We are a young machine builder with orders from packers of sealed food. We need an automated two-bath washing line, with overhead transfer of whatever carries the packs, and the first one must be in a customer's hall this season.

1. Volume: three lines a year.
2. Packs are 90 to 160 mm long in the direction of travel and 30 to 40 mm high. Some float, and all must stay under water.
3. They arrive crosswise at 1,075 mm above the floor from the operators' side, and leave at the same height toward the far side. The customer's feed conveyor can pause on a signal; we supply the stands under its downstream side rail.
4. Rate: 700 kg an hour, in batches of up to 40 kg.
5. At that rate, each pack spends at least 20 minutes in the wash at up to 65 °C and 15 minutes in the rinse. Only the packs themselves may carry wash water into the rinse.
6. The line must fit a bay 10.5 m long and 3.5 m wide, and stand no higher than 2.9 m. The hall is 4 m clear. The electrical cabinet may stand in the gangway.
7. Dry mass is at most 5 t. It is rolled in without a crane, and must then stand level, full, on an uneven floor.
8. Supplies: 200 V three-phase at 6 kW, air at 0.5 MPa, steam and mains water.
9. Whatever touches packs or bath water must resist rust without paint.
10. The customer fences the line. His gate switches and stop buttons must join our stop circuit. We need stop buttons on both long sides, and no load may fall when power or air fails.
11. Any motor or pump must come out with hand tools, and be a stock item.
12. This is a mid-priced machine. Three a year cannot repay special tooling.

Our shop cuts, forms, machines, welds and finishes metal, works plastics and builds its own electrics. Outside firms cast, mould, forge, coat and cut gears for us.

## Design

**What the rate and the soak ask**

At 700 kg/h in 40 kg batches, a batch must pass every 3600 × 40 / 700 = 206 s. With nine rows to a batch, a row weighs 4.4 kg and 157 rows pass an hour. Length is the hard limit: packs must soak for 35 minutes in a 10.5 m bay.

| Choice | Sized at the brief's limits | Result |
|---|---|---|
| One layer of packs on a belt | 52 + 39 rows at 170 mm = 15.5 m of bath | too long |
| Ten-tier racks on chains | 3.66 m and 2.84 m between lifts | chosen |
| One travelling hoist per bath | load 95 s, unload 39 s, four lifts of 18 s, two runs of 24 s = 254 s | too slow |
| Fixed lift at each end, shuttle overhead | about 150 s a rack | chosen |
| The same racks through both baths | each wet rack takes wash water along | fails need 5 |
| Own racks in each bath, rows moved across a table | only packs cross | chosen |

There are 32 racks: 18 in the wash module and 14 in the rinse.

**A rack that keeps floating packs down**

Ten shelves stand at 60 mm pitch. Nine carry packs. The tenth lies 10 mm under the water and holds the top row down. The 12 mm shelf flanges leave 48 mm for packs of 40.

The shelves hang from a folded channel, 170 wide, 65 deep and 2 thick, that stands on two shoes. A rack's sheet weighs 23 kg; I reckon with 26 for welds and clinging water, plus 40 of payload, so each shoe carries 324 N. The weakest section is where the channel steps down to 22 mm deep, 118 mm inside the lift's ledge: 324 × 118 = 38 N·m, or about 70 MPa against a yield of 205.

Eight windows in the channel let the sprays through.

**Getting a row in without a jam**

A cross belt brings each row in two halves, because the rack has stays at its middle. A gate rod holds the second half back. An air pusher then sends the row on to a shelf and draws back, and the lift steps down 60 mm. Packs always step down: belt at 1,075, plate at 1,074, shelf at 1,072.

A row needs under 20 N against friction, while the 40 mm cylinder gives 628 N at 0.5 MPa. A jam therefore sets the loads.

Between the baths a three-blade walking comb moves the rows over the table. A blade's worst case is the stalled 50 mm cylinder on its tip: 980 N × 753 mm on a 50 × 50 × 2 tube gives 125 MPa.

**Drives against their loads**

| Axis | Needs | Has |
|---|---|---|
| Lift | (66 + 9 kg) × 9.81 × 0.051 m = 38 N·m | 180 N·m, with brake |
| Wash chains | (12 × 66 + 42 kg) × 9.81 × 0.25 × 0.114 m = 233 N·m | 700 N·m, with torque limiter |
| Shuttle | five empty racks: 130 kg × 9.81 × 0.25 = 320 N | 1,800 N; inverter trips at 1,000 N |

All three use 400 W gear motors. The lift gear is 1:100, for 75 mm/s.

One 30 mm shaft with keyseats in line drives both lift chains, so a rack rises level. Each carriage hangs from a chain strand in the rack's own plane. That leaves a 40 mm sideways lever and, because short packs stay near the shelf's edge, a payload up to 40 mm off the middle along the line; an acetal block on two 25 mm rods takes both.

The conveyor chains run outside the tank walls, which keeps every ball bearing out of the water.

Empty racks return with their shoes at 2,360 in the wash module, and their feet pass 60 mm over the drip tray's floor. Catches swing down behind them for the push and aside for the return.

**Baths, and a frame that rolls in**

The baths hold about 4.1 and 3.2 m³. The 2 mm floors span 350 mm at most between sleepers: 0.0065 MPa × 350² / 12 over 2² / 6 gives 100 MPa.

Drained, the line rolls on 14 casters: 4,350 / 14 = 311 kg each if all bear alike, rated 600. With seven of them clear of the floor, the others would bear 621. Full, it stands on 12 screw feet: 11,650 kg × 9.81 / 12 = 9.5 kN each, rated 25.

Steam heats the wash. Three pumps stir it at 150 L/min each. Sprays feed both baths, and a weir at each tank end sets the level.

**Pieces and processes at three a year**

Nothing here pays for a die or a mould, so every shape comes from stock tube, bar, angle or flat sheet.

| Family | Material | Process | What it asks of the shape |
|---|---|---|---|
| Posts, rails, legs | stainless steel 304 | sawn tube, welded | butt joints, few sections |
| Tanks, racks, table | stainless steel 304 | laser, brake, welded, passivated | open folds |
| Pads, lugs, bearing plates | stainless steel 304 | laser, tapped in a jig | flat, mostly 8 to 20 mm |
| Shafts | stainless steel 304 | sawn bright bar, keyseats in one setting | no shoulders |
| Wear strips | HDPE | sawn, routed | slots for growth |
| Guide blocks, jaws | acetal | milled | bores or groove flanks from one setting |
| Pump pipes | stainless steel 304 | mandrel bent | one radius, 75 mm |
| Cabinet | steel DC01 | laser, brake, powder coated | all welds before coating |

Motors, chains, sprockets, bearings, cylinders, pumps, valves, casters and controls are bought from stock.

Welding pulls a frame of this size by millimetres, while racks have only 2.5 mm of play a side. So the running faces are set afterwards: tank guides in wide holes, overhead rails over shims, lift rods in slotted lugs.

**Cables and hoses**

Each of three boxes on the frame has a 25-core power trunk and a screened 24-pair control trunk, in a duct along the top edge. The rinse box needs most, 22 power cores and 42 signal cores. Air valves sit in the boxes and exhaust outside.

**Order of assembly and service**

1. Weld the base; fit casters and feet; lower in the tanks.
2. Fit pipes and pumps; erect posts, rails and bearing plates.
3. Fit wear strips, conveyor shafts and chains.
4. Bolt down the table and belts; fit the row pushers and the comb.
5. Lower the racks in through the lift shafts, with the carriages, shuttles and lift drives.
6. Add the infeed head, covers, boxes and cabinet; wire and test.

The table and belt frames are bolted, so the conveyor shafts under them lift out. A rack leaves upward, once the lift's cross shaft is off, and needs about 3.4 m of headroom, which the hall has.

**Check against the brief**

- Pack sizes: met; 160 mm lies on 170, and 40 stands under 48. Belt heights: met, both at 1,075. Stands for the feed: drawn, 81 mm under the belt; the customer must confirm his side rail's depth. His pause signal isn't wired yet.
- Floating packs: to be tested. A shelf holds each one down, but only the 12 mm flanges, 85 mm from the rack's middle, keep it from drifting out sideways. Plain blades would leave a row's back edge at 90, 5 outside them. Lips of 10 mm on the infeed nose and the comb's blades, clear of stays and shelves, bring it to 80, which is inside them even when the rack has slid its 3 mm of play. The comb backs off 20 mm before it rises.
- 700 kg/h: to be tested. Nine rows at 10.5 s, a 42 s rack change and some settling make about 150 s, or 960 kg/h.
- Soak: met if the control never lets a cycle fall below 100 s. Twelve racks in the wash then give 20 minutes, and nine in the rinse 15.
- 65 °C: heat-up to be tested; steam, air and water flows must be worked out first.
- Carry-over: to be tested. Racks never change baths, but drips that packs leave on a plain table would be swept over its edge into the rinse. Two staggered rows of 10 mm slots across the table's rinse end drop them into a gutter, which empties through the rinse tank's overflow box to the drain. Over the slots a 90 mm pack keeps 70 mm of table under it; the test must show that the shortest packs cross without tipping, and how much water still passes over the last 30 mm or drips from the comb's wet lips, which reach 15 mm past the table's edge. Any drip from the lips misses need 5; they then need a wiper.
- Bay: met, at about 9.4 m with the infeed pusher back, 3.1 m wide over the stands for the customer's conveyor, and 2.61 m high, against 10.5, 3.5 and 2.9.
- Mass: met, at an estimated 3.9 t. A sum by pieces comes nearer 4.35 t, also under 5.
- Rolling in: not met yet on an uneven floor, where 621 kg is over a caster's 600. The worst share must be worked out and stronger casters fitted, then tested.
- Levelling: met for load, with 19 kN a foot if only six bear, rated 25. The screws can raise the frame 25 mm; the customer's floor must be measured.
- Power: met at working loads; a loaded lift, for one, needs 75 kg × 9.81 × 0.075 m/s = 55 W of its motor's 400. Lifts, shuttles and conveyors together need 0.43 kW, the other motors at most 1.4; even at 50 % efficiency, with controls, that is under 4 kW of the 6. With every motor at its full rating, 4.6 kW at 80 % efficiency plus 0.24 kW of controls would make 6.0 kW, with no reserve.
- Rust: packs and bath water meet only 304, bronze, plastic and rubber. Whether 304 bears 65 °C depends on chlorides, so the customer's water must be analysed.
- Stops: met for the buttons and the fence's circuit; holding the loads is still to be confirmed. There are three buttons on the far side and a port for the fence's circuit. On the operators' side the cabinet's button is 7 m from the infeed, so the first post, beside the infeed, carries one more. Against a fall, a lift asks 0.38 N·m of its motor's brake and the comb some 270 N of its rod lock; both ratings must be confirmed.
- Exchange: not met yet. Hand tools undo every motor and pump, but a conveyor's shaft comes out with its motor, at about 77 kg, and needs a hoist. The frame must get an eye for a hand chain hoist over each head shaft; what its beams bear there has to be worked out, and how the wash shaft passes the comb that hangs over it.
- Cost and delivery this season: not shown; prices, shop hours and lead times must be gathered. No special tooling is needed.

These weak spots stay open:

- Only make-up water cools the rinse, and no pump stirs it; its warming must be worked out.
- The tank floors are flat, so the last water must be swept to the drains.
- The table's gutter is level, so it must be flushed through its slots; the customer must be asked about this and the sweeping.
- Painted lift motors hang over the bath ends and need drip trays.
- Chains and lifts lie open, so the line may run only inside its fence.
- A jam at one end of a row can bend the infeed head's thin sheet or an unloading pusher's 5 mm blade for good, and can overload the guide rods of the comb's lift cylinder. At the blade's tip, 628 N × 190 mm gives some 800 MPa against 205. The cylinders need regulators, set to what each piece bears; then all three cases are to be tested.

**What holds back the first line**

The hoist eyes over the head shafts, stronger casters, drip trays, regulators and the pause signal are not yet in the model that follows. They must be in it before release.

design.py (build123d, millimetres) builds the pieces and their assembly, and ends with product, the parts list, where each made piece names the folder of its shop programs. Its other words: bodies: what moves as one, the first standing still; joins: how the copies of a body hold; joints: a tree, each at 0 in the pose drawn; stops: copies that meet at the end of a range; couples: gears, screws, belts and cables; cables: drawn only; order: each copy with the way it comes from, and how far; show: about six seconds of the product at work; beside: lies by the product; yearly: how many are made in a year; spec: the ratings, loads, sizes and flows of such a product; drives: what moves each axis; tools: tool points with their payload. Part 1 of 6:

FILE: design.py
"""Two-bath washing line. Ten-tier racks ride through the baths on chains, rise on lifts and return on overhead rails."""

import math
from collections import defaultdict, namedtuple
from contextlib import contextmanager

from build123d import *


X, Y, Z = Vector(1, 0, 0), Vector(0, 1, 0), Vector(0, 0, 1)
CUT = Mode.SUBTRACT
SIDES = (-1, 1)  # the pump side, the far side
CLEAR = {3: 3.4, 4: 4.5, 5: 5.5, 6: 6.6, 8: 9, 10: 11, 12: 13.5, 16: 17.5}
PITCH = {3: 0.5, 4: 0.7, 5: 0.8, 6: 1, 8: 1.25, 10: 1.5, 12: 1.75, 16: 2, 18: 1, 20: 1.5, 22: 1, 32: 1.5}
HEXAGON = {6: (10, 4, 5.2), 8: (13, 5.3, 6.8), 10: (16, 6.4, 8.4), 12: (18, 7.5, 10.8), 16: (24, 10, 14.8)}  # flats, head, nut
DEBURR = 0.3
WASHER_T = 2
PAN_HEAD = {3: (5.6, 2.4), 4: (8, 3.1), 5: (9.5, 3.7)}

# Stock tube: width, height, wall
CORNER_TUBE = (50, 50, 5)  # thick enough to tap
END_TUBE = (50, 30, 2)
BASE_TUBE, RAIL_TUBE, CROSS_TUBE, LIGHT_TUBE, SMALL_TUBE = (50, 100, 3), (50, 75, 2), (50, 50, 2), (40, 40, 2), (30, 30, 2)
TRACK_TUBE, DROP_TUBE, STAND_TUBE, PRONG_TUBE = (60, 40, 4), (80, 60, 1.5), (60, 30, 2), (20, 20, 1.5)

# Frame
OUTER_Y = 1050
SIDE_Y, INNER_Y = OUTER_Y - 25, OUTER_Y - 50
BASE_Z, BED_Z, RIM_Z, BELT_Z = 190, 290, 975, 1075
RAIL_H = RAIL_TUBE[1]
BASE_JOINT_X = 4400
LINK_RAIL_Z, UPPER_BRIDGE_Z, LOWER_BRIDGE_Z = 755, 2067, 1992
UPPER_BRIDGE_END, LOWER_BRIDGE_START = 4640, 4560
CASTERS = ((52, 0), (1360, 0), (2490, 90), (3720, 90), (4560, 0), (5850, 0), (7350, 90))  # x, swivel; each swings clear of pipes and jacks
CASTER_D, CASTER_W, CASTER_TRAIL, CASTER_HOLES, PAD_T = 150, 50, 45, 80, 12
JACKS = (-440, 1230, 2680, 3960, 6020, 8200)
JACK_Y = 965
LEG_BOLT_Z = 833

# Chains
BATH_PITCH, BATH_TEETH = 50.8, 14
LIFT_PITCH, LIFT_TEETH = 15.875, 20
BATH_R = BATH_PITCH / 2 / math.sin(math.pi / BATH_TEETH)
LIFT_R = LIFT_PITCH / 2 / math.sin(math.pi / LIFT_TEETH)
BATH_LINK_H, BATH_ROLLER, LIFT_LINK_H, LIFT_ROLLER = 24, 16, 15, 10
CHAIN_TOP, CHAIN_Y = 1000, 835
BATH_SHAFT_Z = CHAIN_TOP - BATH_LINK_H / 2 - BATH_R
BATH_SHAFT_OUT = 5.5 * BATH_PITCH  # from a lift's middle to the conveyor shaft beyond it
STATION = 8 * BATH_PITCH  # one push of the shuttle; a rack hangs at every second station


class Module(namedtuple("Module", "name entry stations posts legs deck top links brackets guides bearers stays level")):
    """One bath with its frame, lifts and shuttle. entry: x of the first lift; level: height at which packs leave."""

    exit = property(lambda m: m.entry + m.stations * STATION)
    span = property(lambda m: m.stations * STATION)
    middle = property(lambda m: m.entry + m.span / 2)
    inside = property(lambda m: (m.posts[0] + RAIL_H / 2, m.posts[2] - RAIL_H / 2))
    roof = property(lambda m: (m.entry - END_BEAM_OUT - 25, m.posts[2] + RAIL_H / 2))
    rail_z = property(lambda m: m.top - 180)
    rod_top = property(lambda m: m.top - 172)
    shaft_z = property(lambda m: IDLER_Z + m.links * LIFT_PITCH)


WASH = Module("Wash", -30, 9, (52, 1896, 3802), (520, 1358, 2460, 3320), 1710, 2540, 111, (392, 1055, 1690, 2105, 2770, 3415), (650, 1926, 3180), (450, 1926), (520, 1358, 2460, 3320), 1200)
RINSE = Module("Rinse", 4950, 7, (4987, 7190, 7987), (7190,), 1585, 2365, 100, (5450, 6160, 6950, 7480), (650, 1926, 2380), (450, 1400), (5500, 6350, 7190), 1076)
MODULES = (WASH, RINSE)
END_OUT, END_BEAM_OUT = 570, 150  # from a lift's middle to the frame's end, and to its top beam
START_X, END_X = WASH.entry - END_OUT, RINSE.exit + END_OUT
BRACE_REACH = WASH.posts[0] - RAIL_H / 2 - WASH.roof[0]
BRACE_L = BRACE_REACH * math.sqrt(2) - SMALL_TUBE[0]
SLEEPERS = (START_X + 25, 52, 430, 750, 1050, 1358, 1660, 1950, 2250, 2550, 2870, 3180, 3480, WASH.exit + BATH_SHAFT_OUT,
            *range(4987, 7500, 400), 7700, RINSE.exit + BATH_SHAFT_OUT, END_X - 25)  # the tank floors span 350 at most

# Tanks and pumps
TANK_Y, TANK_H, TANK_T = 797, 695, 2
STIFFENERS_Z, TRACK_STAY = (200, 400, 600), (50, 20)
SIDE_PLAY = 2.5  # of a rack, each side; bath guides, overhead rails and lift rods are all set to it after welding
SIDE_GUIDE, GUIDE_MITRE, GUIDE_GAP, GUIDE_SEAT, GUIDE_HOLE = (40, 5), 60, 150, (20, 15, 40), 12  # the large holes give 3 each way
GUIDE_SEAT_Y = TANK_Y + GUIDE_SEAT[0] / 2
TRACK_RIBS, TRACK_RIB = (860, 1120), (45, 80, 4)
OVERFLOW_Y, OVERFLOW_Z, WEIR_W = -450, 660, 240  # a weir in each tank end; the water stands at its sill, 10 over the top shelf
WEIR_BOX, WEIR_FLOOR_Z = (260, 90), STIFFENERS_Z[-1] + STAND_TUBE[0] / 2  # it sits on the top stiffener
ARRIVAL_X = 150
TANK_NOSE, WASH_ZONE, RINSE_ZONE, ZONES = 300, 1200, 1030, 3
TANK_LEAD = 120  # the tank begins so far before the entry lift
SOCKET_Z, SOCKET_L, PORT_SEAL_T, STEM_L = 150, 20, 1.5, 35
WASH_SOCKETS, RINSE_SOCKETS = [(-90, -1, SOCKET_Z)], [(-300, -1, SOCKET_Z)]  # x, side and height on a tank's shell
END_SOCKETS = [(-90, 1, SOCKET_Z), (380, -1, 170), (445, -1, 250)]
DRAIN_AT, DRAIN_D = (100, -720), 52  # in the floor of each zone
SPARGER_X, SPARGER_Y, SPARGER_Z, SPARGER_L, STEAM_Y = 520, 450, 45, 3500, 850
STEAM_HOLES, SPARGER_FEET = range(200, SPARGER_L, 200), (400, 1900, 3400)  # from its bend
STRIP_W, STRIP_T, STRIP_SINK, STRIP_SUNK, STRIP_SCREWS = 30, 6, 12, 1.5, (4, 30)  # screws: count, distance from the ends
STRIP_GAP, STRIP_SLOT = 16, (32, 5)  # a strip grows 15 in 50 K
TRACK_OUT = 118
PUMP_Y, PUMP_Z, PUMP_FACE, GASKET_T = -1135, 130, 110, 2
VALVE_L = 125  # JIS B 2011, 10K 40A
FLANGE_D, FLANGE_T, FLANGE_PCD, FLANGE_HOLE, BORE = 140, 15, 105, 19, 40  # JIS 10K 40A
PIPE_D, PIPE_WALL, PIPE_R, PIPE_X, PIPE_TOP = 48.3, 3, 75, 405, 300  # ISO 1127 DN40; the flanges are bored to suit
PIPE_START = PUMP_FACE + VALVE_L + 2 * GASKET_T
OVERFLOW_OUT = STAND_TUBE[1] + PIPE_D / 2  # an overflow pipe lies against the tank's stiffeners
HEADERS, HEADER_D, HEADER_H, HEADER_R = (2500, 2700, 5960, 6160), 26.9, 145, 55
NOZZLES, NOZZLE_D, INLET_D, HEADER_INLET_Y, HEADER_WALL = range(-700, 701, 200), 3, 8, 880, 2

# Racks
# Packs are 90 to 160 deep and 30 to 40 high. A row is two halves of 720, one on each side of the stays
ROW = (40, 760)  # where a half row begins and ends, from the line's middle
TIERS, TIER_PITCH, FIRST_TIER = 10, 60, 60  # the top shelf lies so far under the soles of the shoes
PAYLOAD_KG = 40  # on the lower nine tiers; the top shelf only holds floating packs under water
SHELF_W, SHELF_HALF, SHELF_H, SHELF_T = 170, 772, 12, 0.8
RACK_W, RACK_H, RACK_SIDE_T = SHELF_W + 4, FIRST_TIER + (TIERS - 1) * TIER_PITCH + SHELF_H + 2, 2
HANGER_HALF, HANGER_H, HANGER_DROP, HANGER_T = 896, 25, 40, 2  # as wide as the shelves; it sags 1 under the payload
HANGER_WINDOW = (130, 120)
SHOE_L, SHOE_W, SHOE_H, SHOE_T, TONGUE = 210, 88, 20, 3, (36, 6.5)  # so short a tongue cannot wedge in the gauge
GAUGE_Y, SIDE_GUIDE_Y = HANGER_HALF + TONGUE[1] + SIDE_PLAY, SHELF_HALF + RACK_SIDE_T + SIDE_PLAY + SIDE_GUIDE[0] / 2
STAY_W, STAY_T, STAY_TOP = 20, 1.5, -10
BATH_GAP, BATH_FIRST = 5 * BATH_PITCH, 6 * BATH_PITCH
RAIL_GAP, RAIL_ANGLE = 130, (40, 90, 4)
RAIL_Y, RAIL_STRIP_Y = GAUGE_Y + RAIL_ANGLE[2], 887
BRACKET_W, BRACKET_T, BRACKET_H, BRACKET_BOLTS, BRACKET_SLOT, SHIM_T = 80, 6, 190, 48, 8, 4
BRACKET_Y = OUTER_Y + SHIM_T
TRAY_HALF, TRAY_H, TRAY_T, TRAY_GAP = 830, 110, 1, 170

# Lifts, measured from the rack's middle toward the bath
IDLER_Z, LIFT_CHAIN_Y, LIFT_SHAFT_D, BATH_SHAFT_D = 723, 930, 30, 50
PLATE_T, THICK_T = 10, 12
PLATE_Y = INNER_Y - THICK_T
IDLER_BOLTS, TAKE_UP, OVERTRAVEL = ((-25, 70), (25, 70)), 16, 3
SHAFT_HALF = PLATE_Y - 2
ROD_D, ROD_Y, ROD_FOOT, GUIDE_X, ROD_GAP = 25, 936, 800, -67.5, 55
ROD_THREAD, ROD_PLAY, ROD_SLOT, BUFFER_L = 20, 0.2, 4, 40
BLOCK = (105, 42, 110)
BLOCK_DROP, BLOCK_BOLTS = 90, 70
CARRIAGE_Y, CARRIAGE_T, CARRIAGE_W = GAUGE_Y, 10, 240
RACK_PLAY = (-2, 3)  # to the ledge stops, and to the shaft guides
LEDGE, LEDGE_X, LEDGE_RAMP = (30, 20), (RACK_PLAY[0] - SHOE_L / 2, SHOE_L / 2 - 10), (6, 15)  # the ramp's depth and angle
LEDGE_STOP, LEDGE_STOP_MITRE = (12, 30, 62), 45
SHAFT_GUIDE_X, SHAFT_GUIDE_T, SHAFT_GUIDE_LEAD, SHAFT_GUIDE_CLEAR = RACK_W / 2 + RACK_PLAY[1], 15, (10, 30), 10
CARRIAGE_TOP, LEAD_IN = 15, (5, 30)  # above the ledge; depth and angle of its bevel
LOWEST = CHAIN_TOP - 15
SENSOR_X, SENSOR_Y = GUIDE_X, 967  # the inductive switches see the heads of the guide block's bolts, 2.7 away
LOW_SENSOR_Z, HIGH_SENSOR_DROP = 860, 178
MOTOR_Y = 600
STEP_DOWN = 2  # packs always step down, on to a shelf and off it
LOADING = BELT_Z - 1 - STEP_DOWN + FIRST_TIER + (TIERS - 1) * TIER_PITCH  # the lowest tier stands at the infeed
LIFT_POSE = {"wash entry": WASH.rail_z, **{name: level + FIRST_TIER + tier * TIER_PITCH for name, level, tier in (
    ("wash exit", WASH.level + STEP_DOWN, 3), ("rinse entry", WASH.level - 1 - STEP_DOWN, 9), ("rinse exit", RINSE.level + STEP_DOWN, 4))}}
Bearing = namedtuple("Bearing", "bore holes bolt boss flange body width")
LIFT_BEARING, BATH_BEARING = Bearing(30, 117, 10, 80, 13, 31, 40), Bearing(50, 157, 16, 115, 18, 40, 54)  # UCFL206, UCFL210
Key = namedtuple("Key", "width height depth length")
LIFT_KEY, BATH_KEY = Key(8, 7, 4, 32), Key(14, 9, 5.5, 56)  # DIN 6885 A
Gearbox = namedtuple("Gearbox", "bore key half width holes")
LIFT_GEAR, BATH_GEAR = Gearbox(30, LIFT_KEY._replace(length=70), 66, 130, 100), Gearbox(50, BATH_KEY._replace(length=110), 95, 150, 150)
LIFT_HUB, BATH_HUB = (60, 32, 8), (85, 56, 14)  # diameter, length, tooth width
ARM_T, TORQUE_BUSH = 6, (22, 10)
TORQUE_LUG, TORQUE_LUG_HOLES = (38, 82), (30, 65)  # it stands on a sleeper, under a conveyor's head shaft
BATH_ARM_BOLTS = [(s * BATH_GEAR.holes / 2, -BATH_GEAR.holes / 2) for s in SIDES]
BATH_ARM_BUSHES = [(0, BED_Z + z - BATH_SHAFT_Z) for z in TORQUE_LUG_HOLES]
TAKE_UP_X = 79 - BATH_SHAFT_OUT

# Shuttle
BEAM_W, BEAM_T, BEAM_DROP, BEAM_START, BEAM_OUT = 80, 10, 95, 370, 150
CATCH_BAR_D, CATCH_DROP, CATCH_D, CATCH_L, CATCH_BAR_START, BACK_OFF = 20, 123, 14, 33, 460, 30
CATCH_X, CATCH_Y = SHELF_W / 2 + CATCH_D / 2, 400  # two catches, far apart, push each rack square
LUG_X, LUG_STATIONS, BUSH_D = 125, (4, 7, 9), 23  # the arms travel between the jaws
SHUTTLE_ARM_W, SHUTTLE_ARM_L = 50, CATCH_Y + 30 - BEAM_W / 2
MODULE_M, PINION_TEETH, GEAR_RACK_TEETH, GEAR_RACK_H = 3, 33, 53, 30
PINION_R, GEAR_PITCH = MODULE_M * PINION_TEETH / 2, math.pi * MODULE_M
PINION_X = (WASH.guides[0] + WASH.guides[1]) / 2
PINION_UP = BEAM_T / 2 + GEAR_RACK_H - MODULE_M + PINION_R
GEAR_RACK_X, GEAR_RACK_BOLTS = PINION_X + 19.5 * GEAR_PITCH, 400
JAW, JAW_Y, JAW_BOLTS, JAW_BOLT_Y, JAW_PAD_T = (110, 36, 27), 30, 84, 54, 8
SHUTTLE_PLATE_Y, STOP_UP = 42, 21
PINION_JAW_X = PINION_X - 130  # this jaw holds the gear rack up in mesh
COLLAR = (32, 14)  # DIN 705 A
STOP_FACES = [GEAR_RACK_X + s * (GEAR_RACK_TEETH * GEAR_PITCH / 2 + travel + BUFFER_L) for s, travel in zip(SIDES, (STATION, BACK_OFF))]
SHUTTLE_SWITCHES = [GEAR_RACK_X + s * (GEAR_RACK_TEETH * GEAR_PITCH / 2 - 5) - travel for s, travel in zip(SIDES, (STATION, 0))]  # end of the push, home
SWITCH_Y, SWITCH_TAB_UP = SHUTTLE_PLATE_Y - 30, 55
TURNER_X, TURNER_BOLTS = 415, 50

# Pushers, comb and belts
STROKE, SLIDE_L, SLIDE_H, SLIDE_BOLTS, SLIDER_BOLTS = 350, 510, 76, (490, 100), (96, 64)
BED_T, BED_HANGERS, BED_HANGER_L, SADDLE_T = 8, 400, 305, 8
PUSH_GAP, PRONG_L, PRONG_Y = 130, 440, (200, 560)
GUIDE_BEARER_X = PUSH_GAP + (SLIDE_L - BED_HANGERS) / 2
BLADE, BLADE_Y = (5, 35, 720), 390
NOSE_L, BLADE_LIP = 1506, (10, 20, 700)  # the lips reach in between a rack's shelves, one on each side of its stays
LOAD_EDGE, PUSH_END = 95, 90  # from a lift's middle to the edge of its table, and to the comb at the end of its stroke
LANDING_EAR, LANDING_HALF, LANDING_L, LANDING_ANGLE = 90, 755, 22, 15
COMB_PITCH, COMB_BACK, COMB_LIFT, COMB_CYLINDER_H = 340, 60, 100, 177
COMB_X = RINSE.entry - PUSH_END - STROKE - COMB_PITCH - CROSS_TUBE[0] / 2 + COMB_BACK
TABLE_LEGS, TABLE_X, TABLE_T = (4050, 4620), (WASH.exit + LANDING_EAR, RINSE.entry - LOAD_EDGE), 2
TABLE_Z, TABLE_HALF, TABLE_SENSOR_X = WASH.level - 1 - TABLE_T, SHELF_HALF + 5, 4230
FENCE, FENCE_Y = (15, 8, 1070), (12.5, 765.5)
FENCE_X, TABLE_BOLTS_Y = TABLE_X[1] - 10 - FENCE[2] / 2, [s * y for s in SIDES for y in FENCE_Y]
TABLE_GUTTER, TABLE_GUTTER_X, TABLE_SPOUT = (80, 30), TABLE_X[1] - 50, (-20, 155)  # the spout's place from the gutter's middle, and its length
TABLE_SLOT, TABLE_SLOT_PITCH, TABLE_SLOT_ROWS = (10, 236), 246, ((-15, (-0.5, 0.5)), (15, (-1, 0, 1)))  # the first row lies before the second one's webs
BELT_W, BELT_T, BELT_OUT, DRUM_D, DRUM_Y = 250, 2, 375, 60, 1090  # the belts run out over the frame
BELT_BAR, SOLE_T, SOLE_BOLTS, EXIT_PLATE_T = (6, 66), 6, 100, 4
BELT_BAR_X, BELT_BAR_TOP = BELT_W / 2 + 15, BELT_Z - 3
END_RAIL_Z = BELT_BAR_TOP - BELT_BAR[1] - SOLE_T
PACK_SENSOR_Z = BELT_Z + 15
GATE_D, GATE_Z, GATE_STROKE = 12, BELT_Z + 30, 150
GATE_Y = GATE_D / 2 - ROW[0]

# Infeed head
HEAD_X, HEAD_HALF, HEAD_TOP, HEAD_H, HEAD_T, HEAD_TO_GO = -220, 1200, 1440, 230, 3, 40
FINGERS, FINGER_T, CHEEK_T, PUSH_BAR_Z = (-1080, -540, 0, 540, 1080), 8, 6, 1112
HEAD_BOLTS_Z, HUB_AT = (-85, -125), (70, -125)
AIR_BOX, AIR_BOX_AT = (390, 220, 165), (-53, 1468)
MAST_Y, MAST_H = 750, 250

# Covers: outlines in x and z, the corners from which the two rims run, and the screws
COVER_Y, COVER_T, END_PANEL_T, PILLAR_THREAD = 1130, 1.5, 2, 14
Cover = namedtuple("Cover", "outline upper lower screws")
ENTRY_COVER = Cover([(168, 965), (550, 965), (592, 770), (508, 640), (305, 640), (168, 510)], slice(0, 3), slice(3, 6), [(230, 935), (520, 760)])
DRIVE_COVER = Cover([(3095, 770), (3130, 960), (3400, 960), (3915, 810), (3915, 370), (3635, 370), (3370, 630), (3185, 630)], slice(0, 4), slice(4, 8), [(3200, 930), (3802, 480), (3802, 720)])
TAIL_COVER = Cover([(4790, 1090), (4985, 1090), (5130, 875), (5130, 690), (5050, 575), (4790, 575)], slice(0, 3), slice(3, 6), [(4975, 1030), (4987, 640)])
FAN_POSTS, FAN_POST_TOP = (4137, 4530), 2520
FAN_COVER = Cover([(3720, 2500), (3750, 2530), (4575, 2530), (4575, 2160), (3900, 2160), (3720, 2315)], slice(0, 3), slice(3, 6), [(3790, 2480), (3790, 2330), *((x, z) for x in FAN_POSTS for z in (2210, 2480))])
FANS, FAN_Z, FAN_SIZE, FAN_D, FAN_HOLES, FAN_DEPTH = (3965, 4310), 2360, 254, 244, 214, 60
FAN_FEET, FAN_CABLE_Y = (4060, 4480), -1090
HOOD_X, HOOD_W, HOOD_Z, HOOD_H = 4785, 400, 2000, 390
EXIT_HOOD, EXIT_HOOD_X = (350, 310), 7515
CHAIN_GUARD, CHAIN_GUARD_X, CHAIN_GUARD_TAB = (40, 655, 3), -40, 300
FILL_VALVE_AT, FILL_SCREWS = (360, 930), 96
SPLASH_X = (1860, 3580)
HATCH_Y, HATCH_Z, HATCH, HATCH_FRAME_T = -630, 790, (520, 440), 5
SIDE_PANEL_W, SIDE_PANEL_Z = 340, (BED_Z - 35, END_RAIL_Z - 8)
END_SCREWS_Z = (400, 670, 940)
HANDLE_L, HANDLE_H, HANDLE_D, HANDLE_R, HANDLE_GAP = 110, 45, 8, 16, 340

# Floor stands and gutter
STANDS, STAND_POSTS, STAND_TOP = ((-265, -1215), (-265, -1715)), 85, 940
STAND_HEAD_T, STAND_SPACERS_Z, GUTTER_PAD = 4, (445, 790), (85, 150)
FOOT_BAR, FOOT_Z, FOOT_SCREWS = (400, 80, 12), 80, 340
GUTTER_STAND, GUTTER_POST_H = (-590, -1365), 700
FOOT_TIE_L = STANDS[0][0] - GUTTER_STAND[0] - (FOOT_BAR[0] + FOOT_BAR[1]) / 2
GUTTER, GUTTER_SLOPE, GUTTER_Z = (90, 60, 460), 38, 740
SPOUT_X, SPOUT_D, SPOUT_L = -180, 60, 100
ELBOW_D, ELBOW_WALL, ELBOW_R = 34, 2, 60

# Ducts, boxes and cabinet
DUCT_X, DUCT_L, DUCTS, DUCT_W, DUCT_H, DUCT_Z, DUCT_T = 585, 1510, 5, 90, 60, 2545, 1.2
DUCT_Y = -OUTER_Y - DUCT_W / 2
DUCT_PORTS = (300, 420, 880, 1000, 1380)  # cable exits in the back wall
PORTS, PORT_Z = [DUCT_X + k * DUCT_L + u for k in range(DUCTS) for u in DUCT_PORTS], DUCT_Z + 26
DUCT_STRUTS, TALL_STRUTS = (1400, 2400, 3660), (5246, 6790, 7630)
BOXES = ((420, 1634, 710, WASH), (3560, 1634, 3270, WASH), (5460, 1509, 5750, RINSE))  # x, z, x of its drop
Enclosure = namedtuple("Enclosure", "w depth h t floor")
BOX, CABINET = Enclosure(516, 135, 505, 1.5, 4), Enclosure(1400, 500, 1775, 2, 2)
STRAP, STRAP_X, STRAP_HOLES = (50, 8, 500), 200, (110, 460)
GLANDS, GLAND_ROWS = (range(-210, 211, 60), range(-210, 211, 60), range(-180, 181, 60)), (-45, -95, -70)
EXHAUST_PLACE, SPARE_PLACES = 6, ((), (0, 2, 3, 4), (0, 1, 2, 3))  # in the third row of each box
BOX_ROWS, TERMINALS_L, BOX_TERMINALS_X = (210, 370), 170, 110  # 24 V to the left, 200 V to the right
LIP, DOOR_D, DOOR_GAP, DOOR_IN, LATCH_IN, HINGE_OUT = 30, 15, 4, 6, 45, 7
BOARD, BOARD_HOLES, BOARD_PLUGS, SENSOR_ROW = (128, 72, 2), (118, 62), ((-30, -22), (30, -22)), 20
CABINET_AT, PLINTH_H = (7300, -2110), 150
PANEL_AT, PANEL = (-10, 1310), (240, 180)
METER_AT, METER = (-195, 1115), (80, 80)
STOP_AT = (-195, 1015)
BUTTONS = [(185, 1020 + 75 * k) for k in range(4)] + [(85, 1020 + 75 * k) for k in range(3)]
LAMPS = [(185, 1320), (185, 1395)]
HANDLE_Z, BEACON_AT, TRUNK_X, TRUNK_DEPTHS = 985, (-400, -400), (-660, -620, -580), (200, 250)
SUPPLY_AT, EARTH_AT, DOOR_EARTH, FRAME_EARTH, STUD_H = (-550, 100), (-450, 250), (80, 140), (7050, -OUTER_Y, 240), 22
BACKPLATE, BACKPLATE_BOLTS, BACKPLATE_OFF = (600, 1560, 5), (540, 1500), 20
BACKPLATE_FACE = CABINET.t + BACKPLATE_OFF + BACKPLATE[2]
INVERTERS, INVERTER_Z, INVERTER_HOLES = range(-210, 211, 140), -330, 140
DIN_ROWS, DIN_SCREWS, CABINET_TERMINALS = (560, 200, -620), (-270, 270), (-175, 0, 175)
NAME_PLATE, NAME_PLATE_AT = (190, 55), (-20, 1680)
CABLE_PORT_AT, CABLE_PORT_D = (1660, 380), 70  # height and depth on the cabinet's right wall
ISOLATOR_AT, ISOLATOR_NIPPLES = (1350, 180), 70
STOP_POSTS, STOP_Z, STOP_SCREWS, STOP_BOX, STOP_PAD_T = (WASH.posts[0], WASH.posts[2], RINSE.posts[2]), 1300, 96, (70, 58), 8  # on the far side
STOP_ENTRY_Z, STOP_ENTRY_SIDES, CONTACT_BLOCK_R = 27, (1, 1, -1), 10  # each case's gland faces its lead
NEAR_STOP_Z = 1170  # on the operators' side, beside the infeed and lower than the head's cheeks
HINGE_SCREWS, HINGE_STRIP_T = [(s * 20, -38) for s in SIDES], 5


# ---------------------------------------------------------------- features that many pieces share

def aim(point, way=Z, across=None):
    """A place at a point, with its z along way and its x along across."""
    return Location(Plane(point, across or (Y if abs(way.X) > 0.9 else X), way))


def corners(w, h):
    return [(i * w / 2, j * h / 2) for i in SIDES for j in SIDES]


def block(x0, x1, y0, y1, z0, z1, mode=Mode.ADD):
    with Locations(((x0 + x1) / 2, (y0 + y1) / 2, (z0 + z1) / 2)):
        Box(abs(x1 - x0), abs(y1 - y0), abs(z1 - z0), mode=mode)


def boss(d, start, end, at=((0, 0),), axis="z", mode=Mode.ADD):
    """Cylinders along an axis; at holds the two other coordinates, in the order x, y, z."""
    mid, way = (start + end) / 2, {"x": X, "y": Y, "z": Z}[axis]
    with Locations(*[aim({"x": (mid, u, v), "y": (u, mid, v), "z": (u, v, mid)}[axis], way) for u, v in at]):
        Cylinder(d / 2, abs(end - start), mode=mode)


def bore(d, start, end, at=((0, 0),), axis="z"):
    boss(d, start, end, at, axis, CUT)


def tube(section, length):
    """Sawn box tube along z, about its middle."""
    w, h, wall = section
    with BuildPart() as part:
        with BuildSketch():
            RectangleRounded(w, h, 2 * wall)
            RectangleRounded(w - 2 * wall, h - 2 * wall, wall, mode=CUT)
        extrude(amount=length / 2, both=True)
    return part.part


def bar(w, h, length):
    """Sawn flat bar along z, about its middle."""
    with BuildPart() as part:
        Box(w, h, length)
    return part.part


def mitred_bar(w, h, length, angle, ends):
    """Sawn flat bar along z, about its middle; its long side looks toward +x."""
    with BuildPart() as part:
        block(-w / 2, w / 2, -h / 2, h / 2, *(end * (length / 2 + 2 * w * (end in ends)) for end in SIDES))
        for end in ends:
            split(bisect_by=Plane((0, 0, end * length / 2), z_dir=(math.tan(math.radians(angle)), 0, -end)))
    return part.part


def drilled_tube(name, d, at, axis):
    with BuildPart() as part:
        add(tube(*TUBES[name]))
        bore(d, -RAIL_H, RAIL_H, at, axis)
    return part.part


def anticlockwise(points):
    turn = sum(a[0] * b[1] - b[0] * a[1] for a, b in zip(points, points[1:] + points[:1]))
    return points if turn > 0 else points[::-1]


def plate(outline, t, *holes, radius=0):
    """A flat piece about z = 0. outline: (w, h) or a list of corners; holes: (diameter, places)."""
    with BuildPart() as part:
        with BuildSketch() as shape:
            if isinstance(outline, tuple):
                Rectangle(*outline)
            else:
                Polygon(*anticlockwise(outline), align=None)
            if radius:
                fillet(shape.vertices(), radius)
            for d, at in holes:
                with Locations(*at):
                    Circle(d / 2, mode=CUT)
        extrude(amount=t / 2, both=True)
    return part.part


def folded(line, t, length, plane=Plane.XY):
    """Sheet folded along an open line, the metal on its left, with an inside radius of one thickness (1.5 from 3 mm)."""
    points, radius = [Vector(*p) for p in line], t if t < 3 else 1.5 * t
    normals = [Z.cross((b - a).normalized()) for a, b in zip(points, points[1:])]
    pairs = list(zip(normals[:1] + normals, normals + normals[-1:]))
    other = [p + (m + n) * (t / (1 + m.dot(n))) for p, (m, n) in zip(points, pairs)]
    with BuildPart() as part:
        with BuildSketch(plane) as profile:
            Polygon(*[(p.X, p.Y) for p in points + other[::-1]], align=None)
            for p, q, (m, n) in list(zip(points, other, pairs))[1:-1]:
                outside, inside = (p, q) if m.cross(n).Z > 0 else (q, p)
                fillet(profile.vertices().sort_by_distance(inside)[0], radius)
                fillet(profile.vertices().sort_by_distance(outside)[0], radius + t)
        extrude(amount=length / 2, both=True)
    return part.part


def channel(w, h, t, length, plane=Plane.XZ):
    """A folded U on z = 0, open upward; along y, or along x in Plane.YZ."""
    return folded([(-w / 2, h), (-w / 2, 0), (w / 2, 0), (w / 2, h)], t, length, plane)


def pan(w, h, depth, t):
    """A tray on z = 0 with four flanges and relieved corners."""
    relief = 2.5 * t
    with BuildPart() as part:
        add(channel(w, depth, t, h - 2 * relief))
        add(channel(h, depth, t, w - 2 * relief, Plane.YZ))
    return part.part


def turned(profile):
    """A round piece along z from its outline of (radius, z)."""
    with BuildPart() as part:
        with BuildSketch(Plane.XZ):
            Polygon(*anticlockwise(profile), align=None)
        revolve(axis=Axis.Z)
    return part.part


def sleeve(d, hole, length, edge=0.5):
    """A bush on z = 0 with chamfered ends."""
    r = d / 2
    return turned([(hole / 2, 0), (r - edge, 0), (r, edge), (r, length - edge), (r - edge, length), (hole / 2, length)])


def bent(points, radius, d, wall=0):
    """Rod or pipe bent along straight runs between points."""
    start, way = Vector(points[0]), (Vector(points[1]) - Vector(points[0])).normalized()
    with BuildPart() as part:
        with BuildLine() as path:
            here = start
            for before, corner, after in zip(points, points[1:], points[2:]):
                a, b = (Vector(corner) - Vector(before)).normalized(), (Vector(after) - Vector(corner)).normalized()
                back = radius * math.tan(math.radians(a.get_angle(b)) / 2)
                Line(here, Vector(corner) - a * back)
                here = Vector(corner) + b * back
                TangentArc(Vector(corner) - a * back, here, tangent=a)
            Line(here, points[-1])
        with BuildSketch(Plane(start, z_dir=way)):
            Circle(d / 2)
            if wall:
                Circle(d / 2 - wall, mode=CUT)
        sweep(path=path.wire())
    return part.part


def spread(length, count, edge=60):
    """Evenly spaced places along a length, about its middle."""
    return [(length - 2 * edge) * (k / (count - 1) - 0.5) for k in range(count)]


# ---------------------------------------------------------------- frame

TUBES = {  # plain sawn members: section, length
    "Wash base rail": (BASE_TUBE, BASE_JOINT_X - START_X),
    "Rinse base rail": (BASE_TUBE, END_X - BASE_JOINT_X),
    "Sleeper": (BASE_TUBE, 2 * INNER_Y),
    "Tank stiffener": (STAND_TUBE, 2 * TANK_Y - 20),
    "Leg": (RAIL_TUBE, RIM_Z - RAIL_H - BED_Z),
    **{f"{m.name} post": (RAIL_TUBE, m.top - RAIL_H - BED_Z) for m in MODULES},
    **{f"{m.name} side rail": (RAIL_TUBE, m.inside[1] - m.inside[0]) for m in MODULES},
    **{f"{m.name} lower mullion": (RAIL_TUBE, m.deck - RAIL_H - RIM_Z) for m in MODULES},
    **{f"{m.name} upper mullion": (RAIL_TUBE, m.top - RAIL_H - m.deck) for m in MODULES},
    **{f"{m.name} top rail": (RAIL_TUBE, m.roof[1] - m.roof[0]) for m in MODULES},
    "Cross beam": (RAIL_TUBE, 2 * INNER_Y),
    "Bearer": (CROSS_TUBE, 2 * INNER_Y),
    "Link rail": (RAIL_TUBE, RINSE.posts[0] - WASH.posts[2] - RAIL_H),
    "Upper bridge": (RAIL_TUBE, UPPER_BRIDGE_END - WASH.roof[1]),
    "Lower bridge": (RAIL_TUBE, RINSE.posts[0] - RAIL_H / 2 - LOWER_BRIDGE_START),
    "Infeed rail": (END_TUBE, WASH.posts[0] - RAIL_H / 2 - START_X),
    "Outfeed rail": (END_TUBE, END_X - RINSE.roof[1]),
    "Head arm": (RAIL_TUBE, WASH.posts[0] - RAIL_H / 2 - HEAD_X + 30),
    "Head spine": (CROSS_TUBE, 390),
    "Sensor mast": (SMALL_TUBE, MAST_H),
    "Sensor bar": (PRONG_TUBE, 2 * MAST_Y + 200),
    "Table leg": (LIGHT_TUBE, TABLE_Z - LINK_RAIL_Z),
    "Table rail": (SMALL_TUBE, TABLE_LEGS[1] - TABLE_LEGS[0] - 40),
    "Table bearer": (SMALL_TUBE, 2 * SIDE_Y - 40),
    "Slide hanger": (LIGHT_TUBE, BED_HANGER_L),
    "Pusher yoke": (SMALL_TUBE, 2 * PRONG_Y[1] + 40),
    "Pusher prong": (PRONG_TUBE, PRONG_L),
    "Comb spine": (TRACK_TUBE, 2 * COMB_PITCH + CROSS_TUBE[0] - 10),
    "Duct strut": (LIGHT_TUBE, DUCT_Z - WASH.top + RAIL_H),
    "Tall duct strut": (LIGHT_TUBE, DUCT_Z - RINSE.top + RAIL_H),
    **{f"{m.name} cable drop": (DROP_TUBE, DUCT_Z - m.deck + RAIL_H) for m in MODULES},
    "Fan foot": (LIGHT_TUBE, FAN_COVER.outline[3][1] - UPPER_BRIDGE_Z + RAIL_H),
    "Fan post": (RAIL_TUBE, FAN_POST_TOP - UPPER_BRIDGE_Z),
    "Corner leg": (CORNER_TUBE, END_RAIL_Z - END_TUBE[1] - BED_Z),
    "Stand post": (STAND_TUBE, STAND_TOP - FOOT_Z - FOOT_BAR[2]),
    "Stand beam": (RAIL_TUBE, STANDS[0][1] - STANDS[1][1] + 90),
    "Gutter post": (RAIL_TUBE, GUTTER_POST_H),
}


def make_wash_base_rail():
    return tube(*TUBES["Wash base rail"])


def make_rinse_base_rail():
    return tube(*TUBES["Rinse base rail"])


def make_sleeper():
    return tube(*TUBES["Sleeper"])


def make_tank_stiffener():
    return tube(*TUBES["Tank stiffener"])


def make_leg():
    return drilled_tube("Leg", CLEAR[8], [(0, LEG_BOLT_Z - BED_Z - TUBES["Leg"][1] / 2)], "x")


def make_wash_post():
    return tube(*TUBES["Wash post"])


def make_rinse_post():
    return tube(*TUBES["Rinse post"])


def make_wash_side_rail():
    return tube(*TUBES["Wash side rail"])


def make_rinse_side_rail():
    return tube(*TUBES["Rinse side rail"])


def make_wash_lower_mullion():
    return tube(*TUBES["Wash lower mullion"])


def make_rinse_lower_mullion():
    return tube(*TUBES["Rinse lower mullion"])


def make_wash_upper_mullion():
    return tube(*TUBES["Wash upper mullion"])


def make_rinse_upper_mullion():
    return tube(*TUBES["Rinse upper mullion"])


def top_rail(m):
    return drilled_tube(f"{m.name} top rail", CLEAR[8], [(0, x + s * BRACKET_BOLTS / 2 - sum(m.roof) / 2) for x in m.brackets for s in SIDES], "x")


def make_wash_top_rail():
    return top_rail(WASH)


def make_rinse_top_rail():
    return top_rail(RINSE)


def make_cross_beam():
    return tube(*TUBES["Cross beam"])


def make_bearer():
    return tube(*TUBES["Bearer"])


def make_link_rail():
    return tube(*TUBES["Link rail"])


def make_upper_bridge():
    return tube(*TUBES["Upper bridge"])


def make_lower_bridge():
    return tube(*TUBES["Lower bridge"])


def end_rail(name, outward):
    """Drilled for the belt's sole."""
    belt = outward * (TUBES[name][1] / 2 - END_OUT + BELT_OUT)
    return drilled_tube(name, CLEAR[6], [(0, belt + s * SOLE_BOLTS / 2) for s in SIDES], "y")


def make_infeed_rail():
    return end_rail("Infeed rail", -1)


def make_outfeed_rail():
    return end_rail("Outfeed rail", 1)


def make_head_arm():
    return tube(*TUBES["Head arm"])


def make_head_spine():
    return tube(*TUBES["Head spine"])


def make_sensor_mast():
    return tube(*TUBES["Sensor mast"])


def make_sensor_bar():
    return tube(*TUBES["Sensor bar"])


def make_table_leg():
    return tube(*TUBES["Table leg"])


def make_table_rail():
    return tube(*TUBES["Table rail"])


def make_table_bearer():
    return drilled_tube("Table bearer", CLEAR[6], [(0, y) for y in TABLE_BOLTS_Y], "y")


def make_slide_hanger():
    return tube(*TUBES["Slide hanger"])


def make_pusher_yoke():
    return tube(*TUBES["Pusher yoke"])


def make_pusher_prong():
    return tube(*TUBES["Pusher prong"])


def make_comb_spine():
    return tube(*TUBES["Comb spine"])


def make_duct_strut():
    return tube(*TUBES["Duct strut"])


def make_tall_duct_strut():
    return tube(*TUBES["Tall duct strut"])


def make_wash_cable_drop():
    return tube(*TUBES["Wash cable drop"])


def make_rinse_cable_drop():
    return tube(*TUBES["Rinse cable drop"])


def make_fan_foot():
    return tube(*TUBES["Fan foot"])


def make_fan_post():
    return tube(*TUBES["Fan post"])


def make_stand_post():
    return tube(*TUBES["Stand post"])


def make_stand_beam():
    return tube(*TUBES["Stand beam"])


def make_gutter_post():
    return tube(*TUBES["Gutter post"])


def make_corner_leg():
    length = TUBES["Corner leg"][1]
    with BuildPart() as part:
        add(tube(CORNER_TUBE, length))
        bore(5, 19, 26, [(0, z - BED_Z - length / 2) for z in END_SCREWS_Z], "x")
    return part.part


def make_brace():
    """Mitred at 45 degrees on both ends; its long side looks toward +x."""
    with BuildPart() as part:
        add(tube(SMALL_TUBE, BRACE_L + 60))
        for end in SIDES:
            split(bisect_by=Plane((0, 0, end * BRACE_L / 2), z_dir=(1, 0, -end)))
    return part.part


def make_rail_cap():
    return plate(RAIL_TUBE[:2], 2, radius=4)


def make_caster_pad():
    return plate((115, 115), PAD_T, (10, corners(CASTER_HOLES, CASTER_HOLES)), radius=8)


def make_caster_fork():
    """Top plate at z = 0; the wheel trails toward -x."""
    axle, half = CASTER_D / 2 - BASE_Z + PAD_T, CASTER_W / 2
    with BuildPart() as part:
        add(Pos(0, 0, -3) * plate((105, 105), 6, (11, corners(CASTER_HOLES, CASTER_HOLES)), radius=10))
        boss(76, -22, -6)
        with BuildSketch(Plane.XZ) as cheek:
            Polygon((28, -18), (-28, -18), (-CASTER_TRAIL - 20, axle - 16), (-CASTER_TRAIL + 14, axle - 16), (28, -50), align=None)
            fillet(cheek.vertices().sort_by(Axis.Y)[:3], 10)
        extrude(amount=half + 9, both=True)
        block(-90, 40, -half - 3, half + 3, -140, -24, CUT)
        boss(16, -half - 12, half + 12, [(-CASTER_TRAIL, axle)], "y")
    return part.part


def make_caster_wheel():
    hub, rim = CASTER_W / 2 + 2.5, CASTER_W / 2 - 1
    return turned([(8, -hub), (18, -hub), (18, -6), (52, -6), (52, -rim), (60, -rim), (60, rim), (52, rim), (52, 6), (18, 6), (18, hub), (8, hub)])


def make_caster_tyre():
    r, half = CASTER_D / 2, CASTER_W / 2
    return turned([(60, -half), (r - 4, -half), (r, 5 - half), (r, half - 5), (r - 4, half), (60, half)])


def make_jack_pad():
    return plate([(-35, -35), (35, -35), (35, OUTER_Y - JACK_Y - 10), (-35, OUTER_Y - JACK_Y - 10)], 20, (20, [(0, 0)]), radius=10)


def make_jack_foot():
    return turned([(0, 0), (35, 0), (35, 6), (16, 18), (16, 34), (10, 34), (10, BASE_Z + 25), (0, BASE_Z + 25)])


# ---------------------------------------------------------------- tanks, pumps and pipes

def tank_shell(length, holes=(), ports=()):
    with BuildPart() as part:
        add(channel(2 * TANK_Y, TANK_H, TANK_T, length, Plane.YZ))
        for x, side, z in holes:
            bore(22, side * (TANK_Y + 1), side * (TANK_Y - 5), [(x, z)], "y")
        if holes:
            bore(DRAIN_D, -1, 5, [DRAIN_AT])
        if ports:
            bore(PIPE_D + 0.4, -1, 5, [(x, 0) for x in ports])
    return part.part


def make_tank_nose():
    return tank_shell(TANK_NOSE)


def make_wash_tank_shell():
    return tank_shell(WASH_ZONE, WASH_SOCKETS, (-PIPE_X, PIPE_X))


def make_wash_end_shell():
    with BuildPart() as part:
        add(tank_shell(WASH_ZONE, END_SOCKETS, (-PIPE_X, PIPE_X)))
        bore(HEADER_D + 0.2, TANK_Y - 5, TANK_Y + 1, [(SPARGER_X, SPARGER_Z)], "y")
    return part.part


def make_rinse_tank_shell():
    return tank_shell(RINSE_ZONE, RINSE_SOCKETS)


def make_tank_end():
    left, right = (OVERFLOW_Y + s * WEIR_W / 2 for s in SIDES)
    weir = [(right, TANK_H), (right, OVERFLOW_Z), (left, OVERFLOW_Z), (left, TANK_H)]
    return plate([(-TANK_Y, 0), (TANK_Y, 0), (TANK_Y, TANK_H), *weir, (-TANK_Y, TANK_H)], TANK_T, radius=4)


def make_weir_floor():
    """On z = 0; it reaches out from the tank end along y."""
    with BuildPart() as part:
        with BuildSketch() as shape:
            Rectangle(*WEIR_BOX, align=(Align.CENTER, Align.MIN))
            fillet(shape.vertices().group_by(Axis.Y)[-1], 2 * TANK_T)
        extrude(amount=TANK_T)
        bore(PIPE_D - 2 * PIPE_WALL, 0, TANK_T, [(0, OVERFLOW_OUT)])
    return part.part


WEIR_WALL_H = TANK_H - WEIR_FLOOR_Z - TANK_T


def make_weir_wall():
    return channel(*WEIR_BOX, TANK_T, WEIR_WALL_H)


def make_overflow_pipe():
    """Down from the weir box's floor at z = 0."""
    end = BASE_Z - BED_Z - WEIR_FLOOR_Z
    with BuildPart() as part:
        boss(PIPE_D, end, 0)
        bore(PIPE_D - 2 * PIPE_WALL, end, 0)
    return part.part


def guide_seats(m):
    return spread(m.span - 2 * GUIDE_GAP, 5)


def side_guide(m):
    """Keeps the racks off the tank wall, toward +x; its mitred ends lead them in."""
    with BuildPart() as part:
        add(mitred_bar(*SIDE_GUIDE, m.span - 2 * GUIDE_GAP, GUIDE_MITRE, SIDES))
        bore(GUIDE_HOLE, -SIDE_GUIDE[1], SIDE_GUIDE[1], [(GUIDE_SEAT_Y - SIDE_GUIDE_Y, z) for z in guide_seats(m)], "y")
    return part.part


def make_guide_seat():
    with BuildPart() as part:
        Box(*GUIDE_SEAT)
        bore(6, -GUIDE_SEAT[1], GUIDE_SEAT[1], axis="y")
    return part.part


def make_wash_side_guide():
    return side_guide(WASH)


def make_rinse_side_guide():
    return side_guide(RINSE)


TRACK_FACE = TANK_Y + TRACK_TUBE[0]


def make_track_stay():
    return bar(*TRACK_STAY, INNER_Y - TRACK_FACE)


def make_track_rib():
    w, h, t = TRACK_RIB
    return plate([(0, 0), (w, 0), (w, -8), (8, -h), (0, -h)], t)


def make_pipe_saddle():
    return plate([(-28, 14), (28, 14), (28, BASE_Z - PUMP_Z), (-28, BASE_Z - PUMP_Z)], 20, (PIPE_D + 0.2, [(0, 0)]))


def make_probe_socket():
    return sleeve(32, 20, SOCKET_L)  # tapped M20 x 1.5


def make_port_seal():
    return sleeve(28, 20.7, PORT_SEAL_T, DEBURR)


def make_thermometer():
    return turned([(0, -STEM_L), (4, -STEM_L), (4, -14), (10, -14), (10, 0), (15, 0), (15, 10), (7, 10), (7, 115), (45, 125), (45, 150), (33, 150), (33, 146), (0, 146)])


def make_thermometer_dial():
    return turned([(0, 146), (33, 146), (33, 148), (0, 148)])


def make_level_probe():
    return turned([(0, -STEM_L), (6, -STEM_L), (6, -14), (10, -14), (10, 0), (15, 0), (15, 60), (6, 64), (6, 76), (0, 76)])


def make_drain_cock():
    with BuildPart() as part:
        add(turned([(26, 0), (30, 0), (30, 25), (40, 35), (40, 75), (30, 85), (30, 110), (26, 110)]))  # 50A weld end
        boss(18, -58, -36, [(0, 55)], "y")
        block(-12, 130, -62, -58, 45, 65)
    return part.part


def make_suction_screen():
    """A basket that stands over the end of the suction pipe and is hooked out by its knob; 0.3 m/s in its slots"""
    with BuildPart() as part:
        add(turned([(25, 0), (75, 0), (75, 60), (5, 60), (5, 74), (15, 74), (15, 78), (0, 78), (0, 58.5), (73.5, 58.5), (73.5, 4), (25, 4)]))
        with Locations((0, 0, 32)), PolarLocations(74, 36):
            Box(8, 5, 44, mode=CUT)
    return part.part


SPARGER_RUN = [(0, STEAM_Y, 0), (0, SPARGER_Y, 0), (-SPARGER_L, SPARGER_Y, 0)]


def make_steam_sparger():
    """Heats the wash bath from under the racks; its holes look toward the pumps' returns"""
    with BuildPart() as part:
        add(bent(SPARGER_RUN, HEADER_R, HEADER_D, HEADER_WALL))
        bore(NOZZLE_D, SPARGER_Y - 20, SPARGER_Y, [(-x, 0) for x in STEAM_HOLES], "y")
    return part.part


def make_sparger_cap():
    with BuildPart() as part:
        boss(HEADER_D, 0, TANK_T)
    return part.part


def make_sparger_foot():
    """Slides on the tank's floor as the pipe warms."""
    floor = TANK_T - SPARGER_Z
    return plate([(-20, floor), (20, floor), (20, -6), (-20, -6)], PLATE_T, (HEADER_D + 0.2, [(0, 0)]))


def make_steam_valve():
    """Along y from its outlet; the coil stands on top."""
    with BuildPart() as part:
        boss(HEADER_D, 0, 110, axis="y")
        boss(44, 30, 80, axis="y")
        boss(30, 0, 50, [(0, 55)])
        block(-20, 20, 33, 77, 50, 100)
        bore(HEADER_D - 2 * HEADER_WALL, 0, 110, axis="y")
    return part.part


def strip_screws(run):
    """Places along a run of two wear strips, about its middle."""
    return [s * run / 4 + u for s in SIDES for u in spread(run / 2 - STRIP_GAP, *STRIP_SCREWS)]


def track(m):
    length = m.span + 2 * TRACK_OUT
    with BuildPart() as part:
        add(tube(TRACK_TUBE, length))
        bore(4, 15, 21, [(CHAIN_Y - TANK_Y - 30, z) for z in strip_screws(length)], "y")
    return part.part


def strip(run):
    """One of the two wear strips of a run, its top at z = 0. It is fixed at its leading end, toward -x, and grows along its slots."""
    length = run / 2 - STRIP_GAP
    first, *others = spread(length, *STRIP_SCREWS)
    with BuildPart() as part:
        block(-length / 2, length / 2, -STRIP_W / 2, STRIP_W / 2, -STRIP_T, 0)
        with BuildSketch(), Locations(*[(x, 0) for x in others]):
            SlotCenterToCenter(*STRIP_SLOT)
        extrude(amount=-STRIP_T, mode=CUT)
        chamfer(part.faces().sort_by(Axis.Z)[-1].inner_wires().edges(), (STRIP_SINK - STRIP_SLOT[1]) / 2)
        with Locations((first, 0, 0)):
            CounterSinkHole(CLEAR[4] / 2, STRIP_SINK / 2, STRIP_T + 1, 90)
    return part.part


def make_wash_track():
    return track(WASH)


def make_rinse_track():
    return track(RINSE)


def make_wash_track_strip():
    return strip(WASH.span + 2 * TRACK_OUT)


def make_rinse_track_strip():
    return strip(RINSE.span + 2 * TRACK_OUT)


FLANGE_BOLTS = corners(FLANGE_PCD / math.sqrt(2), FLANGE_PCD / math.sqrt(2))
PIPE_RUN = [(PIPE_START + 1, PUMP_Y, PUMP_Z), (PIPE_X, PUMP_Y, PUMP_Z), (PIPE_X, 0, PUMP_Z), (PIPE_X, 0, PIPE_TOP)]
SUCTION_RUN = [(-x, y, z) for x, y, z in PIPE_RUN]
HEADER_RUN = [(0, -SIDE_Y, 0), (0, -SIDE_Y, HEADER_H), (0, SIDE_Y, HEADER_H), (0, SIDE_Y, 0)]


def flange(t, hole):
    with BuildPart() as part:
        boss(FLANGE_D, 0, t)
        bore(hole, 0, t)
        bore(FLANGE_HOLE, 0, t, FLANGE_BOLTS)
    return part.part


def make_pipe_flange():
    return flange(FLANGE_T, PIPE_D + 0.4)  # slip-on: it is tacked to the length of its own pump set


def make_pipe_collar():
    with BuildPart() as part:
        boss(90, 0, 4)
        bore(PIPE_D + 0.2, 0, 4)
    return part.part


def make_flange_gasket():
    return flange(GASKET_T, BORE + 4)


def make_return_pipe():
    return bent(PIPE_RUN, PIPE_R, PIPE_D, PIPE_WALL)


def make_suction_pipe():
    return bent(SUCTION_RUN, PIPE_R, PIPE_D, PIPE_WALL)


def make_pump_casing():
    with BuildPart() as part:
        add(turned([(0, -55), (45, -55), (64, -38), (64, 22), (58, 30), (66, 30), (66, 42), (0, 42)]))
        boss(56, -PUMP_FACE, PUMP_FACE, axis="x")
        for end in SIDES:
            add(aim((end * PUMP_FACE, 0, 0), -end * X) * flange(FLANGE_T, BORE))
        bore(BORE, -PUMP_FACE, PUMP_FACE, axis="x")
        bore(104, -24, 20)
        bore(16.2, 20, 42)
    return part.part

def make_pump_motor():
    with BuildPart() as part:
        add(turned([(8.1, 42), (60, 42), (60, 52), (46, 60), (46, 90), (56, 98), (56, 215), (61, 215), (61, 258), (52, 268), (16, 268), (16, 284), (0, 284), (0, 190), (30, 190), (30, 110), (8.1, 110)]))
        with Locations((0, 0, 157)), PolarLocations(57, 16):
            Box(8, 3, 110)
        block(-32, 32, -88, -50, 175, 250)
    return part.part


def make_pump_impeller():
    with BuildPart() as part:
        add(turned([(0, -14), (12, -14), (12, 8), (48, 8), (48, 12), (8, 12), (8, 110.2), (29.8, 110.2), (29.8, 189.8), (0, 189.8)]))
        with Locations((0, 0, -2)), PolarLocations(29, 6):
            Box(36, 3, 22, rotation=(0, 0, 25))
    return part.part


def make_valve_body():
    half = VALVE_L / 2
    with BuildPart() as part:
        boss(54, -half, half, axis="x")
        add(turned([(0, -38), (20, -38), (22, -30), (22, 62), (26, 62), (26, 78), (16, 92), (13, 160), (17, 160), (17, 180), (0, 180)]))
        for end in SIDES:
            add(aim((end * half, 0, 0), -end * X) * flange(FLANGE_T, BORE))
        bore(BORE, -half, half, axis="x")
        bore(12.1, 120, 180)
        bore(20, 164.9, 172.1)
    return part.part


def make_valve_handwheel():
    with BuildPart() as part:
        add(turned([(0, 121), (6, 121), (6, 165), (9.5, 165), (9.5, 172), (6, 172), (6, 214), (13, 214), (13, 234), (0, 234)]))
        with Locations((0, 0, 226)):
            Torus(47, 8)
            with PolarLocations(27, 5):
                Box(36, 10, 7)
    return part.part


def make_spray_header():
    with BuildPart() as part:
        add(bent(HEADER_RUN, HEADER_R, HEADER_D, HEADER_WALL))
        bore(NOZZLE_D, HEADER_H - 20, HEADER_H, [(0, y) for y in NOZZLES])
        bore(INLET_D, HEADER_H, HEADER_H + 20, [(0, HEADER_INLET_Y)])
    return part.part


def make_hose_tail():
    """Its saddle sits on a header, whose axis lies along y through the origin."""
    with BuildPart() as part:
        add(turned([(4, 8), (8, 8), (8, 28), (6, 28), (6, 40), (7, 40), (5.5, 48), (4, 48)]))
        bore(HEADER_D, -10, 10, axis="y")
    return part.part


MANIFOLD_TAILS = (-20, 20)


def make_water_manifold():
    with BuildPart() as part:
        block(-45, 45, -15, 15, 0, 30)
        boss(14, -45, 0, [(x, 15) for x in MANIFOLD_TAILS], "y")
        boss(18, -75, 0, [(0, 15)], "x")
        bore(8, -45, 0, [(x, 15) for x in MANIFOLD_TAILS], "y")
        bore(13, -75, 30, [(0, 15)], "x")
    return part.part


def make_fill_valve():
    """Strainer bowl and valve body; the back of its bracket lies at y = 0."""
    with BuildPart() as part:
        block(-58, 58, -4, 0, 0, 60)
        block(-24, 24, -65, -4, 10, 55)
        boss(30, -70, 70, [(-42, 32)], "x")
        add(Pos(0, -42, 0) * turned([(0, -150), (20, -146), (34, -125), (36, -10), (30, 10), (10, 10), (10, 105), (0, 105)]))
        bore(16, -70, 70, [(-42, 32)], "x")
        bore(CLEAR[5], -4, 0, [(s * FILL_SCREWS / 2, 8) for s in SIDES], "y")
    return part.part


def make_fill_valve_coil():
    with BuildPart() as part:
        block(-25, 25, -64, -20, 105, 160)
        fillet(part.edges().filter_by(Axis.Z), 8)
    return part.part


# ---------------------------------------------------------------- racks and overhead rails

def make_shelf():
    with BuildPart() as part:
        half = SHELF_W / 2
        add(folded([(half, -SHELF_H), (half, 0), (-half, 0), (-half, -SHELF_H)], SHELF_T, 2 * SHELF_HALF, Plane.XZ))
        with BuildSketch():
            with GridLocations(70, 380, 2, 4):
                Rectangle(36, 330)
        extrude(amount=-SHELF_T, mode=CUT)
    return part.part


def make_rack_side():
    with BuildPart() as part:
        with BuildSketch():
            edge = [(SHELF_W / 2, -RACK_H), (RACK_W / 2, 6 - RACK_H), (RACK_W / 2, -8), (SHELF_W / 2, SHOE_T)]  # led in at both ends
            Polygon(*edge, *[(-x, y) for x, y in edge[::-1]], align=None)
            with Locations(*[(x, 20 - FIRST_TIER - k * TIER_PITCH) for k in range(TIERS) for x in (-36, 36)]):
                Rectangle(40, 28, mode=CUT)
        extrude(amount=RACK_SIDE_T / 2, both=True)
    return part.part


def make_rack_hanger():
    """A channel, open downward and deep between the rack's sides. The sprays pass through its windows, and it sheds the rest into the bath."""
    half = SHELF_W / 2
    with BuildPart() as part:
        add(folded([(half, -HANGER_DROP), (half, HANGER_H), (-half, HANGER_H), (-half, -HANGER_DROP)], HANGER_T, 2 * HANGER_HALF, Plane.XZ))
        for s in SIDES:
            block(-SHELF_W, SHELF_W, s * SHELF_HALF, s * HANGER_HALF, -HANGER_DROP, SHOE_T, CUT)
        with BuildSketch(Plane.XY.offset(HANGER_H)), Locations(*[(0, y) for y in NOZZLES]):
            RectangleRounded(*HANGER_WINDOW, 15)
        extrude(amount=-HANGER_T, mode=CUT)
    return part.part


def make_rack_shoe():
    """The rack's sole on chains, ledges and rails. Its tongue, toward +y, leads it in between rails and carriages"""
    flat, root, (lead, out) = SHOE_L / 2 - 3 * SHOE_T, SHOE_W / 2, TONGUE
    with BuildPart() as part:
        add(channel(SHOE_L, SHOE_H, SHOE_T, SHOE_W))
        with BuildSketch():
            Polygon((-flat, root), (flat, root), (flat - lead, root + out), (lead - flat, root + out), align=None)
        extrude(amount=SHOE_T)
    return part.part


def make_rack_stay():
    """Hangs the middle of the shelves from the hanger."""
    half = STAY_W / 2
    return plate([(-half, -RACK_H), (half, -RACK_H), (half, STAY_TOP), (-half, STAY_TOP)], STAY_T, radius=3)
